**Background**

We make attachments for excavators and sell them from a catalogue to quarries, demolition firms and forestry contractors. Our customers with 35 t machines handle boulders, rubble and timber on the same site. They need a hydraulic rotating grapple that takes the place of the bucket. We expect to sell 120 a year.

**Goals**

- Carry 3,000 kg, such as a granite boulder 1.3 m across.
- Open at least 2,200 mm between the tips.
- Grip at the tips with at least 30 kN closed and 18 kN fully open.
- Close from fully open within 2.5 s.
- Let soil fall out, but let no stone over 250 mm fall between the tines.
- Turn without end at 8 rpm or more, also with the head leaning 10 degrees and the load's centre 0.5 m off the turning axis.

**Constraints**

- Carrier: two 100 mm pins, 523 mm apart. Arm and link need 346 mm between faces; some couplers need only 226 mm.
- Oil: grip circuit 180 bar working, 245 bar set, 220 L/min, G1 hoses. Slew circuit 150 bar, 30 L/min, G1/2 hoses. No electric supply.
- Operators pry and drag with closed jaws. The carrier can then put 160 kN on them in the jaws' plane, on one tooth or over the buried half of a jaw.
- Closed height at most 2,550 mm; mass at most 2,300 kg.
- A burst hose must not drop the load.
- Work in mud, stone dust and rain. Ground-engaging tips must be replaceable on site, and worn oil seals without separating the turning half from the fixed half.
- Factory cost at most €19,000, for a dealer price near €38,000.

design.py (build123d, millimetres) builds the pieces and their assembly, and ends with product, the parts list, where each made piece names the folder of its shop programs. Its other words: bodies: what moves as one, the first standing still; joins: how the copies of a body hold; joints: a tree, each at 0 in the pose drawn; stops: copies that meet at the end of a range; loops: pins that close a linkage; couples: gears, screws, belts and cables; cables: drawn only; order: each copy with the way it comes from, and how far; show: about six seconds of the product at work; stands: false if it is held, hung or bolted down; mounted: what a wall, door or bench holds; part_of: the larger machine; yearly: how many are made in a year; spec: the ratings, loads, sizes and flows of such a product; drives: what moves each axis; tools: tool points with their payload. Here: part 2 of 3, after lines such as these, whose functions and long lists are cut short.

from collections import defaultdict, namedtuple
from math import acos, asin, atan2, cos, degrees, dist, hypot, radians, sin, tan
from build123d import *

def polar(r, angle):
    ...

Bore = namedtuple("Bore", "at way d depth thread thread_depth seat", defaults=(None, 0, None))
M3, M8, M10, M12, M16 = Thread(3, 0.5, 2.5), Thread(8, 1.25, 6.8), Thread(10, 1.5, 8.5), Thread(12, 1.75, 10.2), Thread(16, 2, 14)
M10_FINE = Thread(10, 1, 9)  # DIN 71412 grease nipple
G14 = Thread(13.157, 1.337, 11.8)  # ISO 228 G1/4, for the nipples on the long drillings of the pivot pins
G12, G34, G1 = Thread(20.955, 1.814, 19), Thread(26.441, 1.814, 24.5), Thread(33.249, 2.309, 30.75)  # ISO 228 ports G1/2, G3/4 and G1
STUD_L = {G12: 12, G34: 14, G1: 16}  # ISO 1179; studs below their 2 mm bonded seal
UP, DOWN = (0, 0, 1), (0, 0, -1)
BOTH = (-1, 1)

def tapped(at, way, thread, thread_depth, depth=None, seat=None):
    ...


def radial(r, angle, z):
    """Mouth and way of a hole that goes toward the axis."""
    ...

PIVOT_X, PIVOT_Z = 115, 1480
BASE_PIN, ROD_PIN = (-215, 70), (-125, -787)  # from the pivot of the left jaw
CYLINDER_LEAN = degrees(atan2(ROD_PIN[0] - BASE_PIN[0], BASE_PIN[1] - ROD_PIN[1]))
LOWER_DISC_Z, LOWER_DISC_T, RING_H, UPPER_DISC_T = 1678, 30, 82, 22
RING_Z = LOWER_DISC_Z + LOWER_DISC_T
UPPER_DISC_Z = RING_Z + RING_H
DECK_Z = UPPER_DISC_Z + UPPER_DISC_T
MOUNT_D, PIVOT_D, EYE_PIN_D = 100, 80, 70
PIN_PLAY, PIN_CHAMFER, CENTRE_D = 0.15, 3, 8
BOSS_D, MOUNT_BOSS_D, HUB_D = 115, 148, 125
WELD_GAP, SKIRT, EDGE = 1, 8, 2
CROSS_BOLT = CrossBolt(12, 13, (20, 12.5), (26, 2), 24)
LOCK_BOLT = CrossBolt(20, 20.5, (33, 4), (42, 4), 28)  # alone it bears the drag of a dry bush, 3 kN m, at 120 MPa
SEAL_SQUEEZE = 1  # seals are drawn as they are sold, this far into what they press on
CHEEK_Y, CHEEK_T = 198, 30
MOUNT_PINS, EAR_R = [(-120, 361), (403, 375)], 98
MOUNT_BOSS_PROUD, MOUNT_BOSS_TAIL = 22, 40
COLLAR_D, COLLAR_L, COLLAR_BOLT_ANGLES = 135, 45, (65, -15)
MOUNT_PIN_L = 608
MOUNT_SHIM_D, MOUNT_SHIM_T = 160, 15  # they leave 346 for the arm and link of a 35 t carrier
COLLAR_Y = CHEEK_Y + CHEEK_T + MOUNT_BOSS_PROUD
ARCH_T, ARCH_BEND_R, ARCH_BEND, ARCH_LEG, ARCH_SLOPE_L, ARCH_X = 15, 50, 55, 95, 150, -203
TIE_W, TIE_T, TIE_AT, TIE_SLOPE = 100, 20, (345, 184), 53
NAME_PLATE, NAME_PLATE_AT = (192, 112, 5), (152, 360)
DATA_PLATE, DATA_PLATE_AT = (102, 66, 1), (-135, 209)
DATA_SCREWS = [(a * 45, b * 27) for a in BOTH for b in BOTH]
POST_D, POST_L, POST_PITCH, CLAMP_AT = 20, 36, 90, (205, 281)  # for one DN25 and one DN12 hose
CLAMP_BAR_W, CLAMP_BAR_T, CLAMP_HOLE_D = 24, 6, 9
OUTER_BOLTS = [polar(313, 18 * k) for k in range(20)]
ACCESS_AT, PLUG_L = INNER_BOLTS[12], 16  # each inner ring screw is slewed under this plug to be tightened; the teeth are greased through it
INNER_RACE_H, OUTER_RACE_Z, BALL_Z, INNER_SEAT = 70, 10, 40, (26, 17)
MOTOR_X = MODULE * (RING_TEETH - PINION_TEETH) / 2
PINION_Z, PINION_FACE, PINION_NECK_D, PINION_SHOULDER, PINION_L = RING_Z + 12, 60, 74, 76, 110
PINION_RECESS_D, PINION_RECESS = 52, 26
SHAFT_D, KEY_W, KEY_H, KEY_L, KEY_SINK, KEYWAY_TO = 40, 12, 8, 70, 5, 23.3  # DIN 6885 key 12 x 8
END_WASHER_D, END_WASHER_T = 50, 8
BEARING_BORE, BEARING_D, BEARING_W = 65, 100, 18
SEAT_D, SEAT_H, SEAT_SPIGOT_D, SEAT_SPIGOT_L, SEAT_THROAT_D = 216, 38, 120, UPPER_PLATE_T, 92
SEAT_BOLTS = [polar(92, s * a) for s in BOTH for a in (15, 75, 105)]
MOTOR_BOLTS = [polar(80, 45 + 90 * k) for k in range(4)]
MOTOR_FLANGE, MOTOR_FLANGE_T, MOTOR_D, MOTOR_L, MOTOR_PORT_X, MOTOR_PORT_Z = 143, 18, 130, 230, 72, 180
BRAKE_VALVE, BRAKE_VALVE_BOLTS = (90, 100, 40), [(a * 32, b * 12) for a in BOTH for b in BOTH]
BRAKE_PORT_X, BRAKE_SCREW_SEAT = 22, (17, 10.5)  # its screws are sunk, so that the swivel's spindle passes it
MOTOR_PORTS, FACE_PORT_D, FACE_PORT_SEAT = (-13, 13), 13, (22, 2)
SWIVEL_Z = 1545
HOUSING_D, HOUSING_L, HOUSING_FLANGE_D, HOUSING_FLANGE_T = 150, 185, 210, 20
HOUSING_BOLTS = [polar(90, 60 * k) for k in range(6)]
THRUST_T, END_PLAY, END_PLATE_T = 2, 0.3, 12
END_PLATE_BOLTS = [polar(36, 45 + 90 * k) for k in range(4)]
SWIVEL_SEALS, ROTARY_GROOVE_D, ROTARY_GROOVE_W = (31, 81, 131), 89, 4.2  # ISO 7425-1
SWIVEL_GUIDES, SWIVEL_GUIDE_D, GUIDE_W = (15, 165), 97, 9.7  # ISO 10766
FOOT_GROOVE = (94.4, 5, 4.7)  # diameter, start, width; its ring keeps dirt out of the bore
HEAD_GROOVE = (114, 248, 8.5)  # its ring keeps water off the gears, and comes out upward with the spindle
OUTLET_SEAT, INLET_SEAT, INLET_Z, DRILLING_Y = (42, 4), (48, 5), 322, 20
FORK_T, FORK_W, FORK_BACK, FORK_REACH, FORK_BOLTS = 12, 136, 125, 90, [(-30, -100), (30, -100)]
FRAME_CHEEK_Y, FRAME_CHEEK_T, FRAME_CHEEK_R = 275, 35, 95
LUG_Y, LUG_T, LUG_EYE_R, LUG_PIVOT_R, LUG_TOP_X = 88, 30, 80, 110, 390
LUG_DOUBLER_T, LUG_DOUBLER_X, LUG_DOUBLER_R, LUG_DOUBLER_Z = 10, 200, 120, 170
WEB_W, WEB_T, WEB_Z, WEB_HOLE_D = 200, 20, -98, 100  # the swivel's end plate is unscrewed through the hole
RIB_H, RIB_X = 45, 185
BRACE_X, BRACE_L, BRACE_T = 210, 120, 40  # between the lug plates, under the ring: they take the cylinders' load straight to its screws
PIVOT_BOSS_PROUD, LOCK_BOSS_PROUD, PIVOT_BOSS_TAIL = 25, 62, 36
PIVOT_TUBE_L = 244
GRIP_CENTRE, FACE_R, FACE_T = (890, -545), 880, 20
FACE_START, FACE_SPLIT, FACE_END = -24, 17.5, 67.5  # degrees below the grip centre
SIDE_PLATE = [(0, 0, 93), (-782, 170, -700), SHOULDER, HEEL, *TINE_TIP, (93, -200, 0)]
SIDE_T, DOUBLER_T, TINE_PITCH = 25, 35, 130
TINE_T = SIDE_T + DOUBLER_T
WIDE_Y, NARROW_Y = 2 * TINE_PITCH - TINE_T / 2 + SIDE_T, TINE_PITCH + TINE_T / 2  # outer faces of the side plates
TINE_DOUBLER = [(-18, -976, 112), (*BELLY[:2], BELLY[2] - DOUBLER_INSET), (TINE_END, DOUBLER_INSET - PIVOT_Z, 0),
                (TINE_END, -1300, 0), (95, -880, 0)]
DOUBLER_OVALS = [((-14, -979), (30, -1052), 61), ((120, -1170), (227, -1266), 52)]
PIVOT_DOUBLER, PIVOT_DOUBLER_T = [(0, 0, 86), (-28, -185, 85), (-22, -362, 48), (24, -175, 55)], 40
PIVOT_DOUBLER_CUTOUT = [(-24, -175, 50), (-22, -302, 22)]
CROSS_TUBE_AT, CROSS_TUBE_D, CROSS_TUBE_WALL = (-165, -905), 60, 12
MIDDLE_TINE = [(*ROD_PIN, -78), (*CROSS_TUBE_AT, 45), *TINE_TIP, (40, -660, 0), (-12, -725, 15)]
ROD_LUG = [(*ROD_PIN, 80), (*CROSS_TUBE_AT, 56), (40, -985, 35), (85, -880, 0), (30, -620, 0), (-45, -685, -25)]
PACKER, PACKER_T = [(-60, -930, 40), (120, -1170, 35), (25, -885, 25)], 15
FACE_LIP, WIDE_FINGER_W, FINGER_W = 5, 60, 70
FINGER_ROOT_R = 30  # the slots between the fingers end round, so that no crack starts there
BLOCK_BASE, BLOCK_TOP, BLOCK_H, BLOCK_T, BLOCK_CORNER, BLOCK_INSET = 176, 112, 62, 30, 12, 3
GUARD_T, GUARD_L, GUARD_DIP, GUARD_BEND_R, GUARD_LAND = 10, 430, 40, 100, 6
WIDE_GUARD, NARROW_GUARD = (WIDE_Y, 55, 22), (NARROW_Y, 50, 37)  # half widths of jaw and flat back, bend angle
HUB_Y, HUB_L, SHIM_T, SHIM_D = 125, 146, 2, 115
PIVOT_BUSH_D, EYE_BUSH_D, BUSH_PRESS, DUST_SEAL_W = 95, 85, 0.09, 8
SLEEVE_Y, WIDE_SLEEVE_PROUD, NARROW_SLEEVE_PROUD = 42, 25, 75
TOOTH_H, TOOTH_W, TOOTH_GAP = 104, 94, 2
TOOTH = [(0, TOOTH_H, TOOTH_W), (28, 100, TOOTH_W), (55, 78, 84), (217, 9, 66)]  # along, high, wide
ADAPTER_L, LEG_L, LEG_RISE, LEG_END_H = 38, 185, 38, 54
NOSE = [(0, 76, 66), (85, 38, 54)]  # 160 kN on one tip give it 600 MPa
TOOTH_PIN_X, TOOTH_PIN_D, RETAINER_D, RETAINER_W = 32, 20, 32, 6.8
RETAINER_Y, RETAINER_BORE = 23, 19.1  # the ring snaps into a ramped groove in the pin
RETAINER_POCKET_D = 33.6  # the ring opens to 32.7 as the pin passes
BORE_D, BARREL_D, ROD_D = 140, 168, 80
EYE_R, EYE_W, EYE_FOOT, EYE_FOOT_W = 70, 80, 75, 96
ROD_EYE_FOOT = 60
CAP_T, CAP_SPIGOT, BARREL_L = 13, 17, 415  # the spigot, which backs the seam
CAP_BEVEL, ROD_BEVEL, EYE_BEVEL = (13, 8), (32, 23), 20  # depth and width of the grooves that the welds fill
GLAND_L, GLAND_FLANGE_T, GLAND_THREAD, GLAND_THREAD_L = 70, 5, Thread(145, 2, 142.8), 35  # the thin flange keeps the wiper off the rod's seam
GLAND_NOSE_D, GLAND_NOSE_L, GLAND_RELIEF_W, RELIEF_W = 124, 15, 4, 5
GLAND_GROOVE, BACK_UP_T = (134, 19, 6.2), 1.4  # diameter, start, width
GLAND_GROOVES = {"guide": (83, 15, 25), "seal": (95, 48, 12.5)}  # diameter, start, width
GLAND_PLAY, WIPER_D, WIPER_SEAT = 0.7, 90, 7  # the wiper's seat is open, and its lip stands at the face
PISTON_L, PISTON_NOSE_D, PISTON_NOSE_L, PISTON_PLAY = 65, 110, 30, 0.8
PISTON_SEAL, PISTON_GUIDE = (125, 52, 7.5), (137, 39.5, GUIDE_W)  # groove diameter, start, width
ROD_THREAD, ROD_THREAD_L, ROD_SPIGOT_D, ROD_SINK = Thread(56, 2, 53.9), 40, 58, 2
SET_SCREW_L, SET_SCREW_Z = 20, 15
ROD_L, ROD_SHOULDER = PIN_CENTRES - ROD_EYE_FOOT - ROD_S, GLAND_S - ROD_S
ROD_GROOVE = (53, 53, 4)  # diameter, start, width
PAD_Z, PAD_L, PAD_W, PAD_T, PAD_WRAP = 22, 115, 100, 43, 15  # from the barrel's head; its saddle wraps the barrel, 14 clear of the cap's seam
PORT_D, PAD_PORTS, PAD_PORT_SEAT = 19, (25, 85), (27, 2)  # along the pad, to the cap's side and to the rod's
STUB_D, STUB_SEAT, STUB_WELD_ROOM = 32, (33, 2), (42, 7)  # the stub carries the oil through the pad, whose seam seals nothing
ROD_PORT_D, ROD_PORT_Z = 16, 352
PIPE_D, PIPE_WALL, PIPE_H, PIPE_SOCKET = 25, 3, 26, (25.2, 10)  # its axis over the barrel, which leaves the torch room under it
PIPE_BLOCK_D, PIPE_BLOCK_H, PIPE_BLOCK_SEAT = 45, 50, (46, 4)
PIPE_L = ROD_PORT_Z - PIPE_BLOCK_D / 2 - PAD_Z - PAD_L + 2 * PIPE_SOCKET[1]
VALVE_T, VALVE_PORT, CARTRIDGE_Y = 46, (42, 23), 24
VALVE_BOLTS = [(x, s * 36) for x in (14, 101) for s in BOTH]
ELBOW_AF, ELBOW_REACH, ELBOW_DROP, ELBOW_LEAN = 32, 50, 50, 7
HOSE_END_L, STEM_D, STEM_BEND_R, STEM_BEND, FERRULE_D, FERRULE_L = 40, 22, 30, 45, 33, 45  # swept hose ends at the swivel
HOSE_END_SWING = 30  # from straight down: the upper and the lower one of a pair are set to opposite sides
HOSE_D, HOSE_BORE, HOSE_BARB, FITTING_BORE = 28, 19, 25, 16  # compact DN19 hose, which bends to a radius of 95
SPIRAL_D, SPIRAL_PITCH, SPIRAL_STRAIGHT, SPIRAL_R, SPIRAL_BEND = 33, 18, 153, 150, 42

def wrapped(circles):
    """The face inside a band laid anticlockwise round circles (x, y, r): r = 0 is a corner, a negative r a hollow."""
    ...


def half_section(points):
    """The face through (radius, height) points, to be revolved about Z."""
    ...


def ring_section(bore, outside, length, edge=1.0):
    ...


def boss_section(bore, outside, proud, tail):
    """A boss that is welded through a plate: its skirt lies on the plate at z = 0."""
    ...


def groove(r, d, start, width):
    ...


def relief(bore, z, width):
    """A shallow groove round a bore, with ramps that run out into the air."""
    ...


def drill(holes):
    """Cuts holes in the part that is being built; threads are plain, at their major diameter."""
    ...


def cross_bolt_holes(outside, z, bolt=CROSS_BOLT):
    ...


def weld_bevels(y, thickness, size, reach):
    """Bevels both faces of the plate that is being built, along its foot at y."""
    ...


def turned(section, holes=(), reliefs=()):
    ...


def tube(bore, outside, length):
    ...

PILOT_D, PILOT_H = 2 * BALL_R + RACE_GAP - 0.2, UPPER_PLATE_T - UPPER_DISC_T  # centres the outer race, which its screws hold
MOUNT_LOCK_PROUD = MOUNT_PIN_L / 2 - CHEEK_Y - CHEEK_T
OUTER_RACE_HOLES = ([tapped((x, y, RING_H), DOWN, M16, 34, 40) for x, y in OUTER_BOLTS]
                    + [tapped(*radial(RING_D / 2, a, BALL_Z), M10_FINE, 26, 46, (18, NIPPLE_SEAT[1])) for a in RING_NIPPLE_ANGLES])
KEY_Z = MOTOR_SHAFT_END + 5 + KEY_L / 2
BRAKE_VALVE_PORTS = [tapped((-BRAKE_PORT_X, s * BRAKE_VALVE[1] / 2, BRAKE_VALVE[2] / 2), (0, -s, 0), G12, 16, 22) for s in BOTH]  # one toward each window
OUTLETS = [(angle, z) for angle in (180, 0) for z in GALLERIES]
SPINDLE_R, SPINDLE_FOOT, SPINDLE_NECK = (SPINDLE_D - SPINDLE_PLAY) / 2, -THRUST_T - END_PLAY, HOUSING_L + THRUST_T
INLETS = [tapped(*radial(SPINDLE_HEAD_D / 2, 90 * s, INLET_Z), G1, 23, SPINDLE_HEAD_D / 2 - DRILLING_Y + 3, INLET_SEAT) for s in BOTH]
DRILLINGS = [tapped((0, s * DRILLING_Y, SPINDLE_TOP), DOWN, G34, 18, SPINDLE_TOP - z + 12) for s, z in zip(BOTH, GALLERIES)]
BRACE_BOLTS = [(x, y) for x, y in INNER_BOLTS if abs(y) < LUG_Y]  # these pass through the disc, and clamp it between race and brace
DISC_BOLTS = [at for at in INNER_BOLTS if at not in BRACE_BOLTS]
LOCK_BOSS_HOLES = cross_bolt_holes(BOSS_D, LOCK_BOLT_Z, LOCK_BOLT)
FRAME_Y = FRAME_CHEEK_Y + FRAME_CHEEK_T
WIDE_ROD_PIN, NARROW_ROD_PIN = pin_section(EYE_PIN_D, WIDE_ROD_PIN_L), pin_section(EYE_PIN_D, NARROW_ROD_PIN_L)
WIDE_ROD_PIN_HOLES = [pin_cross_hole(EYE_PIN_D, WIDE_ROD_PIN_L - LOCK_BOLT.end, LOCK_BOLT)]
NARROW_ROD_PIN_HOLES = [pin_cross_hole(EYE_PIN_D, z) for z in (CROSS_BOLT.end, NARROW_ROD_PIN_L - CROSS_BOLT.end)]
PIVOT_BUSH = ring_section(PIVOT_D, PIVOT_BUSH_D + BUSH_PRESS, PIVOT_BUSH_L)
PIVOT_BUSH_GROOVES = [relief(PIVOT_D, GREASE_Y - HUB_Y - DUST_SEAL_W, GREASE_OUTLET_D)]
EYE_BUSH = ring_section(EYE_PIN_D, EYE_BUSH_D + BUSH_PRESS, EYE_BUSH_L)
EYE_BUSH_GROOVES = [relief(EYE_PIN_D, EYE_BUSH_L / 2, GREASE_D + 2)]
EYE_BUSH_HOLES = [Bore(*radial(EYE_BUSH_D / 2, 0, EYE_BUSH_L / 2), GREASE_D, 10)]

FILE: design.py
def make_wide_rod_pin():
    return turned(WIDE_ROD_PIN, WIDE_ROD_PIN_HOLES)


def make_narrow_rod_pin():
    return turned(NARROW_ROD_PIN, NARROW_ROD_PIN_HOLES)


def make_pivot_bush():
    return turned(PIVOT_BUSH, reliefs=PIVOT_BUSH_GROOVES)


def make_eye_bush():
    return turned(EYE_BUSH, EYE_BUSH_HOLES, EYE_BUSH_GROOVES)


def make_shim():
    return tube(PIVOT_D + 1, SHIM_D, SHIM_T)


def dust_seal(bore, seat):
    a, b = bore / 2 - 0.7, seat / 2 + 0.7
    return turned([(a + 3, 0), (b, 0), (b, DUST_SEAL_W - 1), (b - 2, DUST_SEAL_W - 1), (b - 3, 4), (a + 1.5, DUST_SEAL_W - 1), (a, DUST_SEAL_W - 2)])


def make_pivot_dust_seal():
    return dust_seal(PIVOT_D, PIVOT_BUSH_D)


def make_eye_dust_seal():
    return dust_seal(EYE_PIN_D, EYE_BUSH_D)


# ================================================================ jaws
def jaw_plate(outline, thickness, holes=(), cutouts=()):
    """A plate whose inner edge lies on the back of the face plate; holes are (centre, diameter of what is welded in)."""
    with BuildPart() as plate:
        with BuildSketch():
            add(wrapped(outline))
            with Locations(GRIP_CENTRE):
                Circle(FACE_R, mode=Mode.SUBTRACT)
            for (x, y), d in holes:  # what is welded in lies on the floor of its hole
                with Locations((x, y + WELD_GAP / 2)):
                    Circle((d + WELD_GAP) / 2, mode=Mode.SUBTRACT)
            for cutout in cutouts:
                add(wrapped(cutout), mode=Mode.SUBTRACT)
        extrude(amount=thickness)
    return plate.part


def make_side_plate():
    return jaw_plate(SIDE_PLATE, SIDE_T, [((0, 0), HUB_D), (ROD_PIN, BOSS_D)])


def make_tine_doubler():
    return jaw_plate(TINE_DOUBLER, DOUBLER_T, cutouts=[[(*a, r), (*b, r)] for a, b, r in DOUBLER_OVALS])


def make_pivot_doubler():
    return jaw_plate(PIVOT_DOUBLER, PIVOT_DOUBLER_T, [((0, 0), HUB_D)], [PIVOT_DOUBLER_CUTOUT])


def make_middle_tine():
    return jaw_plate(MIDDLE_TINE, TINE_T)


def make_tine_packer():
    return jaw_plate(PACKER, PACKER_T)


def make_rod_lug():
    return jaw_plate(ROD_LUG, SIDE_T, [(ROD_PIN, BOSS_D), (CROSS_TUBE_AT, CROSS_TUBE_D)])


WIDE_FACE_W, NARROW_FACE_W = 2 * (WIDE_Y + FACE_LIP), 2 * (NARROW_Y + FACE_LIP)
WIDE_FINGERS = [(s * (WIDE_FACE_W - WIDE_FINGER_W) / 2, WIDE_FINGER_W) for s in BOTH] + [(0, FINGER_W)]
NARROW_FINGERS = [(s * (NARROW_FACE_W - FINGER_W) / 2, FINGER_W) for s in BOTH]


def face_plate(width, fingers):
    """The rolled gripping face: full width at first, then one finger (middle, width) along each tine."""
    roll = Axis((0, 0, FACE_R), (0, -1, 0))
    with BuildPart() as plate:
        with BuildSketch(Plane.YZ):
            Rectangle(width, FACE_T, align=(Align.CENTER, Align.MIN))
        revolve(axis=roll, revolution_arc=FACE_SPLIT - FACE_START)
        with BuildSketch(Plane.YZ, mode=Mode.PRIVATE) as roots:
            for middle, finger_w in fingers:
                with Locations((middle, FACE_T / 2)):
                    Rectangle(finger_w, FACE_T)
        revolve(roots.sketch.rotate(roll, FACE_SPLIT - FACE_START).faces(), roll, FACE_END - FACE_SPLIT)
        through = Axis((0, 0, 0), Vector(UP).rotate(roll, FACE_SPLIT - FACE_START))
        fillet(plate.edges().filter_by(through), FINGER_ROOT_R)
    return plate.part


def make_wide_face_plate():
    return face_plate(WIDE_FACE_W, WIDE_FINGERS)


def make_narrow_face_plate():
    return face_plate(NARROW_FACE_W, NARROW_FINGERS)


def guard_wing(half_jaw, half_back, angle):
    """Length of a guard's wing, and how far its inner edge lies from the outside of the back."""
    across, rise = polar(1, angle)
    length = (half_jaw - GUARD_LAND - half_back - GUARD_BEND_R * rise) / across
    return length, GUARD_T + GUARD_BEND_R * (1 - across) + length * rise


def guard(half_jaw, half_back, angle):
    """Folded cylinder guard; its top edge dips toward the middle."""
    wing, _ = guard_wing(half_jaw, half_back, angle)
    fold_r = GUARD_BEND_R + GUARD_T
    with BuildPart() as plate:
        Box(half_back, GUARD_L - GUARD_DIP, GUARD_T, align=Align.MIN)
        revolve(plate.faces().sort_by(Axis.X)[-1], Axis((half_back, 0, fold_r), (0, -1, 0)), angle)
        with BuildSketch(Plane(Pos(half_back, 0, fold_r) * Rot(0, -angle, 0) * Pos(0, 0, -fold_r))):
            Polygon((0, 0), (wing, 0), (wing, GUARD_L), (0, GUARD_L - GUARD_DIP), align=None)
        extrude(amount=GUARD_T)
        mirror(about=Plane.YZ)
    return plate.part


def make_wide_guard():
    return guard(*WIDE_GUARD)


def make_narrow_guard():
    return guard(*NARROW_GUARD)


def make_grip_block():
    grip_r = FACE_R - FACE_T
    with BuildPart() as grip:
        with BuildSketch() as outline:
            Polygon((-BLOCK_BASE / 2, -1), (BLOCK_BASE / 2, -1), (BLOCK_TOP / 2, BLOCK_H), (-BLOCK_TOP / 2, BLOCK_H), align=None)
            fillet(outline.vertices().group_by(Axis.Y)[-1], BLOCK_CORNER)
            with Locations((0, grip_r)):
                Circle(grip_r, mode=Mode.INTERSECT)
        extrude(amount=BLOCK_T)
    return grip.part


JAW_HUB = ring_section(PIVOT_BUSH_D, HUB_D, HUB_L)
WIDE_ROD_SLEEVE = boss_section(EYE_PIN_D, BOSS_D, WIDE_SLEEVE_PROUD, WIDE_Y - SLEEVE_Y)
WIDE_LOCK_SLEEVE = boss_section(EYE_PIN_D, BOSS_D, LOCK_BOSS_PROUD, WIDE_Y - SLEEVE_Y)
NARROW_ROD_SLEEVE = boss_section(EYE_PIN_D, BOSS_D, NARROW_SLEEVE_PROUD, NARROW_Y - SLEEVE_Y)
NARROW_ROD_SLEEVE_HOLES = cross_bolt_holes(BOSS_D, NARROW_SLEEVE_PROUD - CROSS_BOLT.end)
WIDE_CROSS_TUBE_L, NARROW_CROSS_TUBE_L = WIDE_Y - SIDE_T - TINE_T / 2, 2 * (NARROW_Y - SIDE_T)


def make_jaw_hub():
    return turned(JAW_HUB)


def make_wide_rod_sleeve():
    return turned(WIDE_ROD_SLEEVE)


def make_wide_lock_sleeve():
    return turned(WIDE_LOCK_SLEEVE, LOCK_BOSS_HOLES)


def make_narrow_rod_sleeve():
    return turned(NARROW_ROD_SLEEVE, NARROW_ROD_SLEEVE_HOLES)


def make_wide_cross_tube():
    return tube(CROSS_TUBE_D - 2 * CROSS_TUBE_WALL, CROSS_TUBE_D, WIDE_CROSS_TUBE_L)


def make_narrow_cross_tube():
    return tube(CROSS_TUBE_D - 2 * CROSS_TUBE_WALL, CROSS_TUBE_D, NARROW_CROSS_TUBE_L)


def wedge_sections(rows, corner, start=0.0, grow=0.0):
    """Rounded rectangles across X, from rows of (along, high, wide)."""
    faces = [Face.make_rect(wide + 2 * grow, high + 2 * grow) for _, high, wide in rows]
    return [Plane.YZ.offset(start + row[0]) * face.fillet_2d(corner + grow, face.vertices()) for row, face in zip(rows, faces)]


def adapter(flute_reach, flute_depth):
    """Two fluted legs straddle the tine, whose end lies at x = 0; the nose carries the tooth."""
    half = TOOTH_H / 2
    with BuildPart() as flute:
        with BuildSketch(Plane.XZ):
            add(wrapped([(4, 0, 15), (-flute_reach, flute_reach * LEG_RISE / LEG_L, 9)]))
        extrude(amount=flute_depth, both=True)
        fillet(flute.faces().filter_by(Plane.XZ).edges(), flute_depth / 2)
    with BuildPart() as casting:
        with BuildSketch(Plane.XZ) as outline:
            Polygon((-LEG_L, LEG_RISE - LEG_END_H / 2), (0, -half), (ADAPTER_L, -half), (ADAPTER_L, half), (0, half),
                    (-LEG_L, LEG_RISE + LEG_END_H / 2), align=None)
            fillet(outline.vertices().group_by(Axis.X)[0], 14)
        extrude(amount=TOOTH_W / 2, both=True)
        chamfer(casting.edges().group_by(Axis.Y)[0] + casting.edges().group_by(Axis.Y)[-1], 4)
        Box(2 * LEG_L, TINE_T + WELD_GAP, 2 * TOOTH_H, align=(Align.MAX, Align.CENTER, Align.CENTER), mode=Mode.SUBTRACT)
        with Locations(*[(0, s * TOOTH_W / 2, 0) for s in BOTH]):
            add(flute.part, mode=Mode.SUBTRACT)
        loft(wedge_sections(NOSE, 6, ADAPTER_L))
        shoulder = casting.faces().filter_by(Plane.YZ).sort_by(Axis.X)[-2]
        fillet(shoulder.inner_wires()[0].edges(), TOOTH_GAP)
        with BuildSketch(Plane.XZ.offset(-RETAINER_Y)):
            with Locations((ADAPTER_L + TOOTH_PIN_X, 0)):
                Circle(RETAINER_POCKET_D / 2)
        extrude(amount=-TOOTH_W, mode=Mode.SUBTRACT)
        drill([Bore((ADAPTER_L + TOOTH_PIN_X, RETAINER_Y, 0), (0, -1, 0), TOOTH_PIN_D + 0.4, NOSE[0][2])])
    return casting.part


WIDE_FLUTE, NARROW_FLUTE = (160, 5), (200, 10)


def make_wide_adapter():
    return adapter(*WIDE_FLUTE)


def make_narrow_adapter():
    return adapter(*NARROW_FLUTE)


def make_tooth():
    """The root of the adapter's nose lies at x = 0."""
    with BuildPart() as tooth:
        loft(wedge_sections(TOOTH, 4, TOOTH_GAP), ruled=True)
        loft(wedge_sections(NOSE, 6, grow=0.3), mode=Mode.SUBTRACT)
        drill([Bore((TOOTH_PIN_X, s * TOOTH_W / 2, 0), (0, -s, 0), TOOTH_PIN_D, 25, seat=(27, 4)) for s in BOTH])
    return tooth.part


TOOTH_PIN_L = TOOTH_W - 4


def make_tooth_pin():
    r, start, ramp = TOOTH_PIN_D / 2 - 0.1, TOOTH_PIN_L / 2 + RETAINER_Y, 1
    waist = [(r, start), (RETAINER_BORE / 2, start + ramp), (RETAINER_BORE / 2, start + RETAINER_W - ramp), (r, start + RETAINER_W)]
    return turned([(0, 0), (r - EDGE, 0), (r, EDGE), *waist, (r, TOOTH_PIN_L - EDGE), (r - EDGE, TOOTH_PIN_L), (0, TOOTH_PIN_L)])


def make_retainer():
    with BuildPart() as ring:
        revolve(half_section(ring_section(RETAINER_BORE, RETAINER_D, RETAINER_W)), Axis.Z, 350)
    return ring.part


# ================================================================ cylinders
CYLINDER_EYE_HOLES = [tapped(*radial(EYE_R, 0, EYE_W / 2), M10_FINE, 12, 32, (18, 1))]


def eye_outline(foot):
    with BuildSketch() as outline:
        add(wrapped([(0, 0, EYE_R), (-EYE_FOOT_W / 2, -foot, 0), (EYE_FOOT_W / 2, -foot, 0)]))
        Circle(EYE_BUSH_D / 2, mode=Mode.SUBTRACT)
    return outline.face()


def make_cylinder_eye():
    with BuildPart() as eye:
        extrude(eye_outline(EYE_FOOT), amount=EYE_W, dir=UP)
        weld_bevels(-EYE_FOOT, EYE_W, EYE_BEVEL, EYE_R)
        drill(CYLINDER_EYE_HOLES)
    return eye.part


def make_rod_eye():
    with BuildPart() as eye:
        extrude(eye_outline(ROD_EYE_FOOT), amount=EYE_W, dir=UP)
        drill(CYLINDER_EYE_HOLES)
    return eye.part


BARREL_R = BARREL_D / 2
CYLINDER_CAP = [(0, 0), (BARREL_R - 1, 0), (BARREL_R, 1), (BARREL_R, CAP_T - CAP_BEVEL[1]), (BARREL_R - CAP_BEVEL[0], CAP_T),
                (BORE_D / 2 - 0.1, CAP_T), (BORE_D / 2 - 0.1, CAP_T + CAP_SPIGOT - 1), (BORE_D / 2 - 1, CAP_T + CAP_SPIGOT), (0, CAP_T + CAP_SPIGOT)]
THREAD_Z = BARREL_L - GLAND_THREAD_L
BARREL = [(BORE_D / 2, 0), (BARREL_R - CAP_BEVEL[0], 0), (BARREL_R, CAP_BEVEL[1]), (BARREL_R, BARREL_L - 1), (BARREL_R - 1, BARREL_L),
          (GLAND_THREAD.d / 2, BARREL_L), (GLAND_THREAD.d / 2, THREAD_Z), (GLAND_THREAD.d / 2 + 0.3, THREAD_Z),
          (GLAND_THREAD.d / 2 + 0.3, THREAD_Z - GLAND_RELIEF_W), (GLAND_THREAD.drill / 2, THREAD_Z - GLAND_RELIEF_W),
          (BORE_D / 2, THREAD_Z - GLAND_RELIEF_W - 4)]
BARREL_HOLES = [Bore(*radial(BARREL_R, 0, z), d, 18, seat=seat)
                for z, d, seat in ((PAD_Z + PAD_PORTS[0], PORT_D, STUB_SEAT), (ROD_PORT_Z, ROD_PORT_D, PIPE_BLOCK_SEAT))]
BARREL_RELIEF = relief(BORE_D, ROD_PORT_Z, ROD_PORT_D + 0.5)  # on its way in, the piston seal passes the port untouched


def make_cylinder_cap():
    return turned(CYLINDER_CAP)


def make_barrel():
    return turned(BARREL, BARREL_HOLES, [BARREL_RELIEF])


STUB_L = PAD_T + STUB_SEAT[1]
PAD_STUB_HOLE = Bore((PAD_PORTS[0], 0, -PAD_WRAP), UP, STUB_D + 0.2, PAD_WRAP + PAD_T + 3, seat=(STUB_WELD_ROOM[0], PAD_WRAP + STUB_WELD_ROOM[1]))
PAD_PIPE_HOLE = Bore((PAD_L, 0, PIPE_H), (-1, 0, 0), PORT_D, PAD_L - PAD_PORTS[1] + 10, seat=PIPE_SOCKET)
PAD_FACE_HOLES = [Bore((PAD_PORTS[1], 0, PAD_T), DOWN, PORT_D - 1, PAD_T - PIPE_H)] + [tapped((x, y, PAD_T), DOWN, M10, 18, 23) for x, y in VALVE_BOLTS]
PIPE_BLOCK_Z = PIPE_H + PIPE_BLOCK_SEAT[1]
PIPE_BLOCK_HOLES = [Bore((0, 0, 0), UP, ROD_PORT_D, PIPE_BLOCK_Z),
                    Bore(*radial(PIPE_BLOCK_D / 2, 180, PIPE_BLOCK_Z), PORT_D, PIPE_BLOCK_D / 2 + 9, seat=PIPE_SOCKET)]


def make_port_stub():
    return tube(PORT_D, STUB_D, STUB_L)


def make_valve_pad():
    """The barrel's crown lies along X, at z = 0."""
    with BuildPart() as pad:
        with BuildSketch(Plane.YZ):
            with Locations((0, PAD_T)):
                Rectangle(PAD_W, PAD_T + PAD_WRAP, align=(Align.CENTER, Align.MAX))
            with Locations((0, -BARREL_R)):
                Circle(BARREL_R, mode=Mode.SUBTRACT)
        extrude(amount=PAD_L)
        drill([PAD_STUB_HOLE, PAD_PIPE_HOLE, *PAD_FACE_HOLES])
    return pad.part


def make_pipe_block():
    return turned([(0, 0), (PIPE_BLOCK_D / 2, 0), (PIPE_BLOCK_D / 2, PIPE_BLOCK_H), (0, PIPE_BLOCK_H)], PIPE_BLOCK_HOLES)


def make_pipe():
    return tube(PIPE_D - 2 * PIPE_WALL, PIPE_D, PIPE_L)


SPIGOT_R = ROD_SPIGOT_D / 2 - 0.03
PISTON_ROD = [(0, CENTRE_D / 2), (CENTRE_D / 2, 0), (ROD_THREAD.d / 2 - EDGE, 0), (ROD_THREAD.d / 2, EDGE),
              *groove(ROD_THREAD.d / 2, ROD_THREAD.d - 3, ROD_THREAD_L, RELIEF_W), (SPIGOT_R, ROD_THREAD_L + RELIEF_W + 2),
              *groove(SPIGOT_R, *ROD_GROOVE), (SPIGOT_R, ROD_SHOULDER), (ROD_D / 2 - EDGE, ROD_SHOULDER),
              (ROD_D / 2, ROD_SHOULDER + 5), (ROD_D / 2, ROD_L - ROD_BEVEL[1]), (ROD_D / 2 - ROD_BEVEL[0], ROD_L), (0, ROD_L)]
PISTON_R, PISTON_THREAD_L = (BORE_D - PISTON_PLAY) / 2, ROD_SINK + ROD_THREAD_L
PISTON = [(ROD_THREAD.d / 2, 0), (PISTON_NOSE_D / 2 - 1, 0), (PISTON_NOSE_D / 2, 1), (PISTON_NOSE_D / 2, PISTON_NOSE_L), (PISTON_R, PISTON_NOSE_L),
          *groove(PISTON_R, *PISTON_GUIDE), *groove(PISTON_R, *PISTON_SEAL),
          (PISTON_R, PISTON_L - 0.5), (PISTON_R - 0.5, PISTON_L), (ROD_SPIGOT_D / 2 + 1, PISTON_L), (ROD_SPIGOT_D / 2, PISTON_L - 2),
          (ROD_SPIGOT_D / 2, PISTON_THREAD_L), (ROD_THREAD.d / 2, PISTON_THREAD_L)]
PISTON_HOLES = ([tapped(*radial(PISTON_NOSE_D / 2, 0, SET_SCREW_Z), M8, 29, 29)]
                + [Bore((0, s * 42, 0), UP, 10, 12) for s in BOTH])  # for its set screw, and for a pin spanner
GLAND_R, GLAND_BORE_R, GLAND_TOP = BORE_D / 2 - 0.05, (ROD_D + GLAND_PLAY) / 2, GLAND_L + GLAND_FLANGE_T
GLAND_THREAD_Z = GLAND_L - GLAND_THREAD_L - 2
GLAND = [(GLAND_BORE_R, 0), (GLAND_NOSE_D / 2, 0), (GLAND_NOSE_D / 2, GLAND_NOSE_L), (GLAND_R - 1, GLAND_NOSE_L), (GLAND_R, GLAND_NOSE_L + 1),
         *groove(GLAND_R, *GLAND_GROOVE), (GLAND_R, GLAND_THREAD_Z), (GLAND_THREAD.d / 2, GLAND_THREAD_Z + 2.5),
         *groove(GLAND_THREAD.d / 2, GLAND_THREAD.d - 3, GLAND_L - GLAND_RELIEF_W, GLAND_RELIEF_W), (BARREL_R, GLAND_L),
         (BARREL_R, GLAND_TOP - EDGE), (BARREL_R - EDGE, GLAND_TOP), (WIPER_D / 2 + 1, GLAND_TOP), (WIPER_D / 2, GLAND_TOP - 1),
         (WIPER_D / 2, GLAND_TOP - WIPER_SEAT), (GLAND_BORE_R, GLAND_TOP - WIPER_SEAT),
         *sum((groove(GLAND_BORE_R, *sizes) for sizes in GLAND_GROOVES.values()), [])[::-1]]
GLAND_HOLES = [Bore((*polar(62, 45 + 90 * k), GLAND_TOP), DOWN, 10, 10) for k in range(4)]  # for a pin spanner


def make_piston_rod():
    return turned(PISTON_ROD)


def make_piston():
    return turned(PISTON, PISTON_HOLES)


def make_gland():
    return turned(GLAND, GLAND_HOLES)


def make_piston_seal():
    return turned(ring_section(PISTON_SEAL[0] - 0.2, BORE_D + 2 * SEAL_SQUEEZE, PISTON_SEAL[2] - 0.4, 2.8))


def make_piston_guide():
    return tube(PISTON_GUIDE[0], BORE_D - 0.1, PISTON_GUIDE[2] - 0.2)


def make_back_up_ring():
    return tube(GLAND_GROOVE[0], BORE_D - 0.05, BACK_UP_T)


def make_rod_guide():
    return tube(ROD_D + 0.1, GLAND_GROOVES["guide"][0], GLAND_GROOVES["guide"][2] - 0.2)


def make_rod_seal():
    a, b, width = ROD_D / 2 - SEAL_SQUEEZE, GLAND_GROOVES["seal"][0] / 2 + 0.1, GLAND_GROOVES["seal"][2] - 1
    return turned([(a, 1), (a + 2.5, 0), ((a + b) / 2, 6), (b - 2, 0), (b, 0), (b, width), (a + 1.2, width)])


def make_wiper():
    a, b = ROD_D / 2 - 0.7, WIPER_D / 2 + 0.1
    return turned([(a + 1.5, 0), (b, 0), (b, WIPER_SEAT - 1), (a + 3, WIPER_SEAT - 1), (a, WIPER_SEAT + 1)])


VALVE_PORT_DEPTH = 24
HOLDING_VALVE_HOLES = ([tapped((VALVE_PORT[0], s * PAD_W / 2, VALVE_PORT[1]), (0, -s, 0), G34, 18, VALVE_PORT_DEPTH) for s in BOTH]
                       + [Bore((x, 0, 0), UP, PORT_D, VALVE_PORT[1] + 10, seat=PAD_PORT_SEAT) for x in PAD_PORTS]
                       + [Bore((x, y, VALVE_T), DOWN, 11, VALVE_T) for x, y in VALVE_BOLTS])


def make_holding_valve():
    with BuildPart() as valve:
        Box(PAD_L, PAD_W, VALVE_T, align=(Align.MIN, Align.CENTER, Align.MIN))
        chamfer(valve.edges(), 1.5)
        for across_flats, length in ((32, 30), (17, 42)):  # the two counterbalance cartridges, and the caps on their relief settings
            with BuildSketch(Plane.YZ.offset(PAD_L)):
                with Locations(*[(s * CARTRIDGE_Y, VALVE_T / 2) for s in BOTH]):
                    RegularPolygon(across_flats / 2, 6, major_radius=False)
            extrude(amount=length)
        drill(HOLDING_VALVE_HOLES)
        for s, x in zip(BOTH, PAD_PORTS):  # each hose port leads to one face port
            start, end = Vector(VALVE_PORT[0], s * (PAD_W / 2 - VALVE_PORT_DEPTH + 2), VALVE_PORT[1]), Vector(x, 0, VALVE_PORT[1])
            drill([Bore(start, end - start, PORT_D - 1, (end - start).length)])
    return valve.part


# ================================================================ hose fittings and fasteners
def hexagon(across_flats, start, height, mode=Mode.ADD):
    corners = [(*polar(across_flats / 2 / cos(radians(30)), 60 * k), start) for k in range(6)]
    extrude(Face(Wire.make_polygon(corners)), amount=height, dir=UP, mode=mode)


def fitting(thread, across_flats, tail_d, length, bore):
    """A stud that seats on z = 0, its hexagon, and a ferrule or a nipple above."""
    with BuildPart() as part:
        revolve(half_section([(0, -STUD_L[thread]), (thread.d / 2, -STUD_L[thread]), (thread.d / 2, 1), (tail_d / 2, 2), (tail_d / 2, length - 1.5),
                              (tail_d / 2 - 1.5, length), (0, length)]), Axis.Z)
        hexagon(across_flats, 0, 12)
        Cylinder(bore / 2, 4 * length, mode=Mode.SUBTRACT)
    return part.part


FERRULE = Pos(STEM_BEND_R, 0, HOSE_END_L) * Rot(0, STEM_BEND, 0) * Pos(-STEM_BEND_R, 0, 0)


def make_hose_end():
    """Stud adapter and swivel nut, then a stem that is swept toward +X, and the ferrule."""
    with BuildPart() as end:
        add(fitting(G34, 34, G34.d, HOSE_END_L, FITTING_BORE))
        with BuildSketch(Plane.XY.offset(16)):
            RegularPolygon(ELBOW_AF / 2, 6, major_radius=False)
            Circle(FITTING_BORE / 2, mode=Mode.SUBTRACT)
        extrude(amount=20)
        with BuildSketch(Plane.XY.offset(HOSE_END_L)):
            Circle(STEM_D / 2)
            Circle(FITTING_BORE / 2, mode=Mode.SUBTRACT)
        revolve(axis=Axis((STEM_BEND_R, 0, HOSE_END_L), (0, 1, 0)), revolution_arc=STEM_BEND)
        with BuildSketch(Plane(FERRULE)):
            Circle(FERRULE_D / 2)
            Circle(FITTING_BORE / 2, mode=Mode.SUBTRACT)
        extrude(amount=FERRULE_L)
    return end.part


def make_slew_connector():
    return fitting(G12, 27, 22, 30, 12)


def make_grip_connector():
    return fitting(G1, 41, 36, 40, 23)


def make_hose_elbow():
    """The hose leaves along +X."""
    with BuildPart() as elbow:
        with Locations((0, 0, -STUD_L[G34])):
            Cylinder(G34.d / 2, STUD_L[G34] + ELBOW_REACH, align=(Align.CENTER, Align.CENTER, Align.MIN))
        hexagon(ELBOW_AF, 0, 12)
        with Locations((0, 0, ELBOW_REACH)):
            knee = Box(ELBOW_AF, ELBOW_AF, ELBOW_AF, mode=Mode.PRIVATE)
        add(knee.solid().fillet(6, knee.edges()))
        outlet = Plane((0, 0, ELBOW_REACH), x_dir=(0, 1, 0), z_dir=(1, 0, 0))
        for d, length in ((HOSE_D, ELBOW_DROP), (HOSE_BORE + 1, ELBOW_DROP + HOSE_BARB)):
            with BuildSketch(outlet):
                Circle(d / 2)
            extrude(amount=length)
        with BuildSketch(outlet.offset(25)):
            RegularPolygon(ELBOW_AF / 2, 6, major_radius=False)
        extrude(amount=20)
        drill([Bore((0, 0, -STUD_L[G34]), UP, HOSE_BORE - 1, STUD_L[G34] + ELBOW_REACH + 8.5),
               Bore((ELBOW_DROP + HOSE_BARB, 0, ELBOW_REACH), (-1, 0, 0), FITTING_BORE, ELBOW_DROP + HOSE_BARB)])
    return elbow.part

def make_guarded_hose():
    bend = Axis((-SPIRAL_R, 0, SPIRAL_STRAIGHT), (0, -1, 0))
    step = degrees(SPIRAL_PITCH / SPIRAL_R)
    core, r = HOSE_D / 2, SPIRAL_D / 2
    rib = Face(Wire([Edge.make_three_point_arc((core - 0.5, 0, -8), (r, 0, 0), (core - 0.5, 0, 8)), Edge.make_line((core - 0.5, 0, 8), (core - 0.5, 0, -8))]))
    turn = Solid.revolve(rib, 360, Axis.Z)
    with BuildPart() as hose:
        with BuildSketch(Plane.XY.offset(SPIRAL_STRAIGHT)) as section:
            Circle(core)
            Circle(HOSE_BORE / 2, mode=Mode.SUBTRACT)
        extrude(amount=-SPIRAL_STRAIGHT)
        revolve(section.sketch.faces(), bend, SPIRAL_BEND)
        add([Pos(0, 0, SPIRAL_STRAIGHT - (k + 0.5) * SPIRAL_PITCH) * turn for k in range(SPIRAL_STRAIGHT // SPIRAL_PITCH)])
        add([(Pos(0, 0, SPIRAL_STRAIGHT) * turn).rotate(bend, (k + 0.5) * step) for k in range(int(SPIRAL_BEND / step))])
    return hose.part


def screw_plug(length):
    with BuildPart() as plug:
        revolve(half_section([(0, -length), (G34.d / 2, -length), (G34.d / 2, 0), (16, 0), (16, 4), (0, 4)]), Axis.Z)
        hexagon(12, -4, 8, Mode.SUBTRACT)
    return plug.part


def make_access_plug():
    return screw_plug(PLUG_L)


def make_port_plug():
    return screw_plug(STUD_L[G34])


NIPPLE_THREAD_L = 6


def cone_nipple(thread, across_flats):
    r = thread.d / 2
    with BuildPart() as nipple:
        revolve(half_section([(0, -NIPPLE_THREAD_L), (r, -NIPPLE_THREAD_L), (r, 4), (2.4, 8), (2.4, 9), (3.25, 11), (2.2, 13), (0, 13)]), Axis.Z)
        hexagon(across_flats, 0, 5)
    return nipple.part


def make_grease_nipple():
    return cone_nipple(M10_FINE, 11)


def make_pivot_grease_nipple():
    return cone_nipple(G14, 14)


def cap_screw(d, length):
    """ISO 4762."""
    head_d, socket = {8: (13, 6), 10: (16, 8), 12: (18, 10), 16: (24, 14), 20: (30, 17)}[d]
    with BuildPart() as screw:
        revolve(half_section([(0, -length), (d / 2 - 0.6, -length), (d / 2, 0.6 - length), (d / 2, 0), (head_d / 2, 0), (head_d / 2, 0.9 * d),
                              (head_d / 2 - 0.1 * d, d), (0, d)]), Axis.Z)
        hexagon(socket, 0.45 * d, d, Mode.SUBTRACT)
    return screw.part


def make_set_screw():
    """ISO 4026 M8."""
    with BuildPart() as screw:
        revolve(half_section([(0, -SET_SCREW_L), (3.4, -SET_SCREW_L), (4, 0.6 - SET_SCREW_L), (4, 0), (0, 0)]), Axis.Z)
        hexagon(4, -4.7, 5, Mode.SUBTRACT)
    return screw.part


def make_data_screw():
    """ISO 7045 M3 x 6."""
    with BuildPart() as screw:
        revolve(half_section([(0, -6), (1.15, -6), (1.5, -5.6), (1.5, 0), (2.8, 0), (2.8, 1.1), (1.6, 2.4), (0, 2.4)]), Axis.Z)
        with Locations((0, 0, 2.4)):
            for turn in (0, 90):
                Box(2.8, 0.7, 2.8, rotation=(0, 0, turn), mode=Mode.SUBTRACT)
    return screw.part


def insert_nut(d):
    """ISO 7040."""
    across_flats, body = 1.5 * d, 0.9 * d
    with BuildPart() as nut:
        revolve(half_section([(0, 0), (0.47 * across_flats, 0), (0.47 * across_flats, body), (0.6 * d, 1.2 * d), (0, 1.2 * d)]), Axis.Z)
        hexagon(across_flats, 0, body)
        Cylinder(d / 2, 3 * d, mode=Mode.SUBTRACT)
    return nut.part


def make_lock_nut():
    return insert_nut(CROSS_BOLT.d)


def make_lock_bolt_nut():
    return insert_nut(LOCK_BOLT.d)


def o_ring(bore, cord):
    with BuildPart() as ring:
        Torus((bore + cord) / 2, cord / 2)
    return ring.part


SCREWS = {"Outer ring screw": (16, 50), "Inner ring screw": (16, 80), "Brace screw": (16, 120), "Seat screw": (12, 55), "Motor screw": (12, 40),
          "Swivel screw": (12, 40), "Short screw": (12, 30), "End plate screw": (10, 25), "Brake valve screw": (10, 45), "Holding valve screw": (10, 60),
          "Clamp screw": (8, 30), "Cross bolt": (12, 120), "Collar bolt": (12, 140), "Lock bolt": (20, 140), "Mount lock bolt": (20, 170)}
O_RINGS = {"Head O-ring": (HEAD_GROOVE[0], 7), "Foot O-ring": (94, 3.5), "Gland O-ring": (GLAND_GROOVE[0], 3.5), "Rod O-ring": (ROD_GROOVE[0], 3),
           "Valve O-ring": (17, 2.5), "Pad O-ring": (22, 2.5)}  # those under oil pressure are 90 Shore A

# ================================================================ where each copy sits, what joins it, and when it goes on
places, bodies, joins, cables = defaultdict(list), defaultdict(list), [], []
FRONT, BACK = (0, -1, 0), (0, 1, 0)


def fit(name, body, place):
    """Enters one more copy of a piece on a body, and gives the copy's name."""
    places[name].append(place)
    bodies[body].append(f"{name}-{len(places[name])}")
    return bodies[body][-1]


def place_of(copy):
    name, number = copy.rsplit("-", 1)
    return places[name][int(number) - 1]


def point(place, at=(0, 0, 0)):
    return [round(v, 3) for v in (place * Pos(*at)).position]


def way(place, toward=UP):
    return [round(v, 6) for v in ((place * Pos(*toward)).position - place.position).normalized()]


def moves(place, *steps):
    """Straight moves, given along the axes of a place."""
    return [[round(v * hypot(*step), 3) for v in way(place, step)] for step in steps]


def put(copies, toward=None, travel=100):
    """A step of the order; without a direction the copy comes in along its own axis."""
    copies = [copies] if isinstance(copies, str) else copies
    return {"put": copies, "from": list(toward or way(place_of(copies[0]))), "travel": travel}


def stretched(copies):
    """Seals and clips are stretched or folded into their grooves; "opened" stands for that"""
    return {"put": copies, "in_place": "opened"}


def join(kind, copy, *others):
    joins.extend([copy, other, kind] for other in others)
    return copy


def upright(y, thickness, side=1, x=0, z=0):
    """A plate that stands across Y, from y outward on that side."""
    return Location((x, y + thickness if side > 0 else -y, z), (90, 0, 0))


def outward(side, y, at=(0, 0), angle=0):
    """A round piece whose axis points outward on that side; its +X lies at angle, from +X toward +Z."""
    return Location((at[0], side * y, at[1]), (-90 * side, 0, 0)) * Rot(0, 0, -side * angle)


def mouth(hole):
    """What is screwed into a hole bears here."""
    sunk = hole.seat[1] if hole.seat else 0
    return Plane(Vector(hole.at) + Vector(hole.way) * sunk, z_dir=-Vector(hole.way)).location


def bolt_across(body, boss, z, outside=BOSS_D, name="Cross bolt", nut_path=None):
    size, nut_name = (LOCK_BOLT, "Lock bolt nut") if SCREWS[name][0] == LOCK_BOLT.d else (CROSS_BOLT, "Lock nut")
    at = place_of(boss) * Pos(0, 0, z)
    bolt = fit(name, body, at * Location((outside / 2 - size.head_seat[1], 0, 0), (0, 90, 0)))
    nut = fit(nut_name, body, at * Location((size.nut_seat[1] - outside / 2, 0, 0), (0, -90, 0)))
    return [put(bolt, travel=SCREWS[name][1] + 10), {"put": [nut], "path": nut_path or moves(at, (-2 * size.d - 6, 0, 0), (0, 0, 250))}]


def bracket_weldment():
    deck = Pos(0, 0, DECK_Z)
    disc = fit("Upper disc", "bracket", Pos(0, 0, UPPER_DISC_Z - PILOT_H))
    cheeks = [join("weld", fit(name, "bracket", deck * upright(CHEEK_Y, CHEEK_T, s)), disc) for s, name in zip(BOTH, ("Front cheek", "Rear cheek"))]
    fold_r = ARCH_BEND_R + ARCH_T
    arch = fit("Arch plate", "bracket", deck * Pos(ARCH_X + fold_r, 0, ARCH_LEG) * Rot(0, ARCH_BEND - 90, 0) * Location((0, 0, fold_r), (180, 0, 0)))
    tie = fit("Tie plate", "bracket", deck * Location((TIE_AT[0], 0, TIE_AT[1]), (0, -TIE_SLOPE, 0)))
    steps = [{"put": [disc]}, put(cheeks, UP), put(join("weld", arch, disc, *cheeks), UP, 500), put(join("weld", tie, *cheeks), UP, 350)]
    for s, cheek, boss in zip(BOTH, cheeks, ("Mount boss", "Mount lock boss")):
        bosses = [deck * outward(s, CHEEK_Y + CHEEK_T, at, angle) for at, angle in zip(MOUNT_PINS, COLLAR_BOLT_ANGLES)]
        posts = [deck * outward(s, CHEEK_Y + CHEEK_T, (CLAMP_AT[0] + k * POST_PITCH / 2, CLAMP_AT[1])) for k in BOTH]
        steps += [put([join("weld", fit(boss, "bracket", at), cheek) for at in bosses]), put([join("weld", fit("Clamp post", "bracket", at), cheek) for at in posts])]
    name_plate = fit("Name plate", "bracket", deck * outward(-1, CHEEK_Y + CHEEK_T, NAME_PLATE_AT))
    return steps + [put(join("weld", name_plate, cheeks[0]))]


SHIM_Y = CHEEK_Y + CHEEK_T - MOUNT_BOSS_TAIL - MOUNT_SHIM_T


def bracket_fittings():
    """Mount pins, the bars that keep the carrier's hoses to the cheeks, and the data plate."""
    deck, face, steps = Pos(0, 0, DECK_Z), CHEEK_Y + CHEEK_T, []
    for k, (pin, at, angle) in enumerate(zip(("arm", "link"), MOUNT_PINS, COLLAR_BOLT_ANGLES), 1):
        ends = [(f"{end} {pin}", deck * outward(s, SHIM_Y, at) * Rot(180, 0, 0)) for s, end in zip(BOTH, ("front", "rear"))]
        shims = [fit("Mount shim", f"{end} shim", inward * Pos(0, 0, -MOUNT_SHIM_T)) for end, inward in ends]
        spacers = [fit("Spacer", f"{end} spacer", inward) for end, inward in ends]
        collar = fit("Collar", "bracket", deck * outward(-1, COLLAR_Y, at, angle))
        steps += [put(shims, UP, 250), put(spacers, UP, 250), put(fit("Mount pin", "bracket", deck * outward(1, -MOUNT_PIN_L / 2, at, angle)), FRONT, 700),
                  *bolt_across("bracket", f"Mount lock boss-{k}", MOUNT_LOCK_PROUD - LOCK_BOLT.end, MOUNT_BOSS_D, "Mount lock bolt"),
                  put(collar), *bolt_across("bracket", collar, COLLAR_L / 2, COLLAR_D, "Collar bolt")]
    for bar in (deck * outward(s, face + POST_L, CLAMP_AT) for s in BOTH):
        steps += [put(fit("Clamp bar", "bracket", bar)), put([fit("Clamp screw", "bracket", bar * Pos(k * POST_PITCH / 2, 0, CLAMP_BAR_T)) for k in BOTH])]
    plate = deck * outward(-1, face, DATA_PLATE_AT)
    return steps + [put(fit("Data plate", "bracket", plate)), put([fit("Data screw", "bracket", plate * Pos(x, y, DATA_PLATE[2])) for x, y in DATA_SCREWS])]


LEFT, RIGHT = Pos(-PIVOT_X, 0, PIVOT_Z), Location((PIVOT_X, 0, PIVOT_Z), (0, 0, 180))


def frame_weldment():
    level = Pos(0, 0, PIVOT_Z)
    pivots = [(s * PIVOT_X, 0) for s in BOTH]
    disc = fit("Lower disc", "frame", Pos(0, 0, LOWER_DISC_Z))
    lugs = [join("weld", fit("Lug plate", "frame", level * upright(LUG_Y, LUG_T, s)), disc) for s in BOTH]
    tubes = [join("weld", fit("Pivot tube", "frame", level * outward(1, -PIVOT_TUBE_L / 2, at)), *lugs) for at in pivots]
    web = join("weld", fit("Frame web", "frame", level * Pos(0, 0, WEB_Z)), *lugs)
    braces = [join("weld", fit("Frame brace", "frame", Rot(0, 0, turn) * Pos(BRACE_X, 0, LOWER_DISC_Z - BRACE_T)), disc, *lugs) for turn in (180, 0)]
    steps = [{"put": [disc]}, put(lugs, DOWN), put(braces, DOWN, 350), put(tubes, FRONT, 500), put(web, DOWN)]
    for side, turn, pair in ((LEFT, 0, lugs), (RIGHT, 180, lugs[::-1])):
        steps += [put(join("weld", fit("Base boss", "frame", side * outward(s, LUG_Y + LUG_T, BASE_PIN, 180)), lug), travel=350) for s, lug in zip(BOTH, pair)]
        doublers = [level * Rot(0, 0, turn) * upright(LUG_Y + LUG_T, LUG_DOUBLER_T, s) for s in BOTH]
        steps += [put(join("weld", fit("Lug doubler", "frame", at), lug, disc), way(side, (0, s, 0)), 350) for s, at, lug in zip(BOTH, doublers, pair)]
    for s, lug, boss in zip(BOTH, lugs, ("Pivot boss", "Pivot lock boss")):
        cheek = join("weld", fit("Frame cheek", "frame", level * upright(FRAME_CHEEK_Y, FRAME_CHEEK_T, s)), disc)
        ribs = [Location((k * RIB_X - WEB_T / 2, s * (FRAME_CHEEK_Y + LUG_Y + LUG_T) / 2, LOWER_DISC_Z), (0, 90, 0)) for k in BOTH]
        steps += [put(cheek, DOWN, 350), put([join("weld", fit("Frame rib", "frame", at), disc, lug, cheek) for at in ribs], DOWN, 350),
                  put([join("weld", fit(boss, "frame", level * outward(s, FRAME_Y, at, -90)), cheek) for at in pivots])]
    return steps


SWIVEL = Pos(0, 0, SWIVEL_Z)


def swivel():
    """All its seals and guides ride on the spindle and run in the housing's hard, honed bore. They come out upward with the spindle,
    once the fork and the end plate are unscrewed; the housing stays in the frame."""
    foot = SWIVEL * Pos(0, 0, SPINDLE_FOOT)
    return [{"put": [fit("Swivel spindle", "bracket", SWIVEL)]},
            put([fit("Port plug", "bracket", SWIVEL * mouth(hole)) for hole in DRILLINGS]),
            put(fit("Thrust washer", "bracket", SWIVEL * Pos(0, 0, HOUSING_L)), DOWN, 200),
            stretched([*[join("press", fit("Swivel seal", "bracket", SWIVEL * Pos(0, 0, z + 0.4)), "Swivel spindle-1") for z in SWIVEL_SEALS],
                       *[fit("Swivel guide", "bracket", SWIVEL * Pos(0, 0, z + 0.1)) for z in SWIVEL_GUIDES],
                       fit("Foot O-ring", "bracket", SWIVEL * Pos(0, 0, FOOT_GROOVE[1] + FOOT_GROOVE[2] / 2))]),
            put(fit("Swivel housing", "frame", SWIVEL), DOWN, 200),
            put(fit("Thrust washer", "bracket", foot), DOWN),
            put(fit("Swivel end plate", "bracket", foot * Pos(0, 0, -END_PLATE_T)), DOWN),
            put([fit("End plate screw", "bracket", foot * Location((x, y, -END_PLATE_T), (180, 0, 0))) for x, y in END_PLATE_BOLTS]),
            stretched([fit("Head O-ring", "bracket", SWIVEL * Pos(0, 0, HEAD_GROOVE[1] + HEAD_GROOVE[2] / 2))])]


SEAT = Pos(MOTOR_X, 0, DECK_Z)


def slew_drive():
    flange, pinion = SEAT * Pos(0, 0, SEAT_H), Pos(MOTOR_X, 0, PINION_Z)
    bearing, washer = pinion * Pos(0, 0, PINION_SHOULDER), pinion * Pos(0, 0, PINION_RECESS - END_WASHER_T)
    valve = flange * Location((-MOTOR_PORT_X, 0, MOTOR_PORT_Z), (0, -90, 0))
    rings = [fit("Bearing outer", "bracket", bearing), join("press", fit("Bearing inner", "pinion", bearing), "Pinion-1")]
    motor = [{"put": [fit("Motor", "bracket", flange), fit("Motor shaft", "pinion", flange)]},
             put(fit("Key", "pinion", flange * Location((SHAFT_D / 2 - KEY_SINK, 0, KEY_Z), (0, 90, 0))))]
    unit = [{"put": [fit("Motor seat", "bracket", SEAT)]}, put(rings, UP),
            stretched([fit("Seat circlip", "bracket", bearing * Pos(0, 0, BEARING_W))]),
            put(fit("Pinion", "pinion", pinion), DOWN), stretched([fit("Circlip", "pinion", bearing * Pos(0, 0, BEARING_W))]),
            put("@motor", UP, 150),
            put([fit("Motor screw", "bracket", flange * Pos(x, y, MOTOR_FLANGE_T)) for x, y in MOTOR_BOLTS], travel=280),
            put(fit("End washer", "pinion", washer), DOWN), put(fit("Short screw", "pinion", washer * Rot(180, 0, 0))),
            put([fit("Valve O-ring", "bracket", valve * Pos(x, 0, 1)) for x in MOTOR_PORTS]), put(fit("Brake valve", "bracket", valve)),
            put([fit("Brake valve screw", "bracket", valve * Pos(x, y, BRAKE_VALVE[2] - BRAKE_SCREW_SEAT[1])) for x, y in BRAKE_VALVE_BOLTS]),
            *[put(fit("Slew connector", "bracket", valve * mouth(hole))) for hole in BRAKE_VALVE_PORTS]]
    return [{"group": "motor", "steps": motor}, {"group": "slew drive", "steps": unit}]


def rotator():
    """Swivel, slewing ring, bracket and drive go onto the frame from above."""
    ring, deck = Pos(0, 0, RING_Z), Pos(0, 0, DECK_Z)
    unit = [fit("Outer race", "bracket", ring), fit("Inner race", "frame", ring), fit("Ball set", "frame", ring * Pos(0, 0, BALL_Z)), fit("Ring seal", "frame", ring)]
    outlets = [SWIVEL * Rot(0, 0, angle) * Location((HOUSING_D / 2 - OUTLET_SEAT[1], 0, z), (0, 90, s * HOSE_END_SWING))
               for (angle, z), s in zip(OUTLETS, 2 * BOTH)]
    return [put("@swivel", UP, 220),
            put([fit("Swivel screw", "frame", SWIVEL * Pos(x, y, HOUSING_L)) for x, y in HOUSING_BOLTS], travel=230),
            *[{"put": [fit("Hose end", "frame", at)], "path": [*moves(at, (0, 0, 20)), [0, 0, -40], *moves(at, (0, 0, 430))]}  # under the brace
              for at in outlets],
            put(unit, UP, 220),
            *[put([fit(screw, "frame", ring * Pos(x, y, INNER_RACE_H - INNER_SEAT[1])) for x, y in bolts], travel=280)
              for screw, bolts in (("Brace screw", BRACE_BOLTS), ("Inner ring screw", DISC_BOLTS))],
            put("@bracket", UP, 150),
            put([fit("Outer ring screw", "bracket", deck * Pos(x, y)) for x, y in OUTER_BOLTS if x > MOTOR_X], travel=550),  # past the tie plate
            put([fit("Outer ring screw", "bracket", deck * Pos(x, y)) for x, y in OUTER_BOLTS if x <= MOTOR_X]),
            put(fit("Access plug", "bracket", deck * Pos(*ACCESS_AT)), travel=500),
            put(fit("Swivel fork", "bracket", deck), UP, 110),
            put([fit("Short screw", "bracket", deck * Pos(x, y, FORK_T)) for x, y in FORK_BOLTS], travel=500),
            *[put(fit("Grip connector", "bracket", SWIVEL * mouth(hole)), travel=320) for hole in INLETS],
            put("@slew drive", UP, 600),
            put([fit("Seat screw", "bracket", SEAT * Pos(x, y, SEAT_H)) for x, y in SEAT_BOLTS], travel=500),
            *[put(fit("Grease nipple", "bracket", ring * mouth(hole))) for hole in OUTER_RACE_HOLES if hole.seat]]


def bushed(body, housing, place, length, bush, seal):
    """Presses a bush and its two dust seals into a bore that starts at place."""
    seals = [place * Pos(0, 0, length - DUST_SEAL_W), place * Location((0, 0, DUST_SEAL_W), (180, 0, 0))]
    return [put(join("press", fit(bush, body, place * Pos(0, 0, DUST_SEAL_W)), housing), travel=length),
            *[put(join("press", fit(seal, body, at), housing), travel=30) for at in seals]]


def cylinder_axis(side):
    """Z runs from the base pin to the rod pin, X outward."""
    return side * Location((BASE_PIN[0], 0, BASE_PIN[1]), (0, 180 - CYLINDER_LEAN, 0))
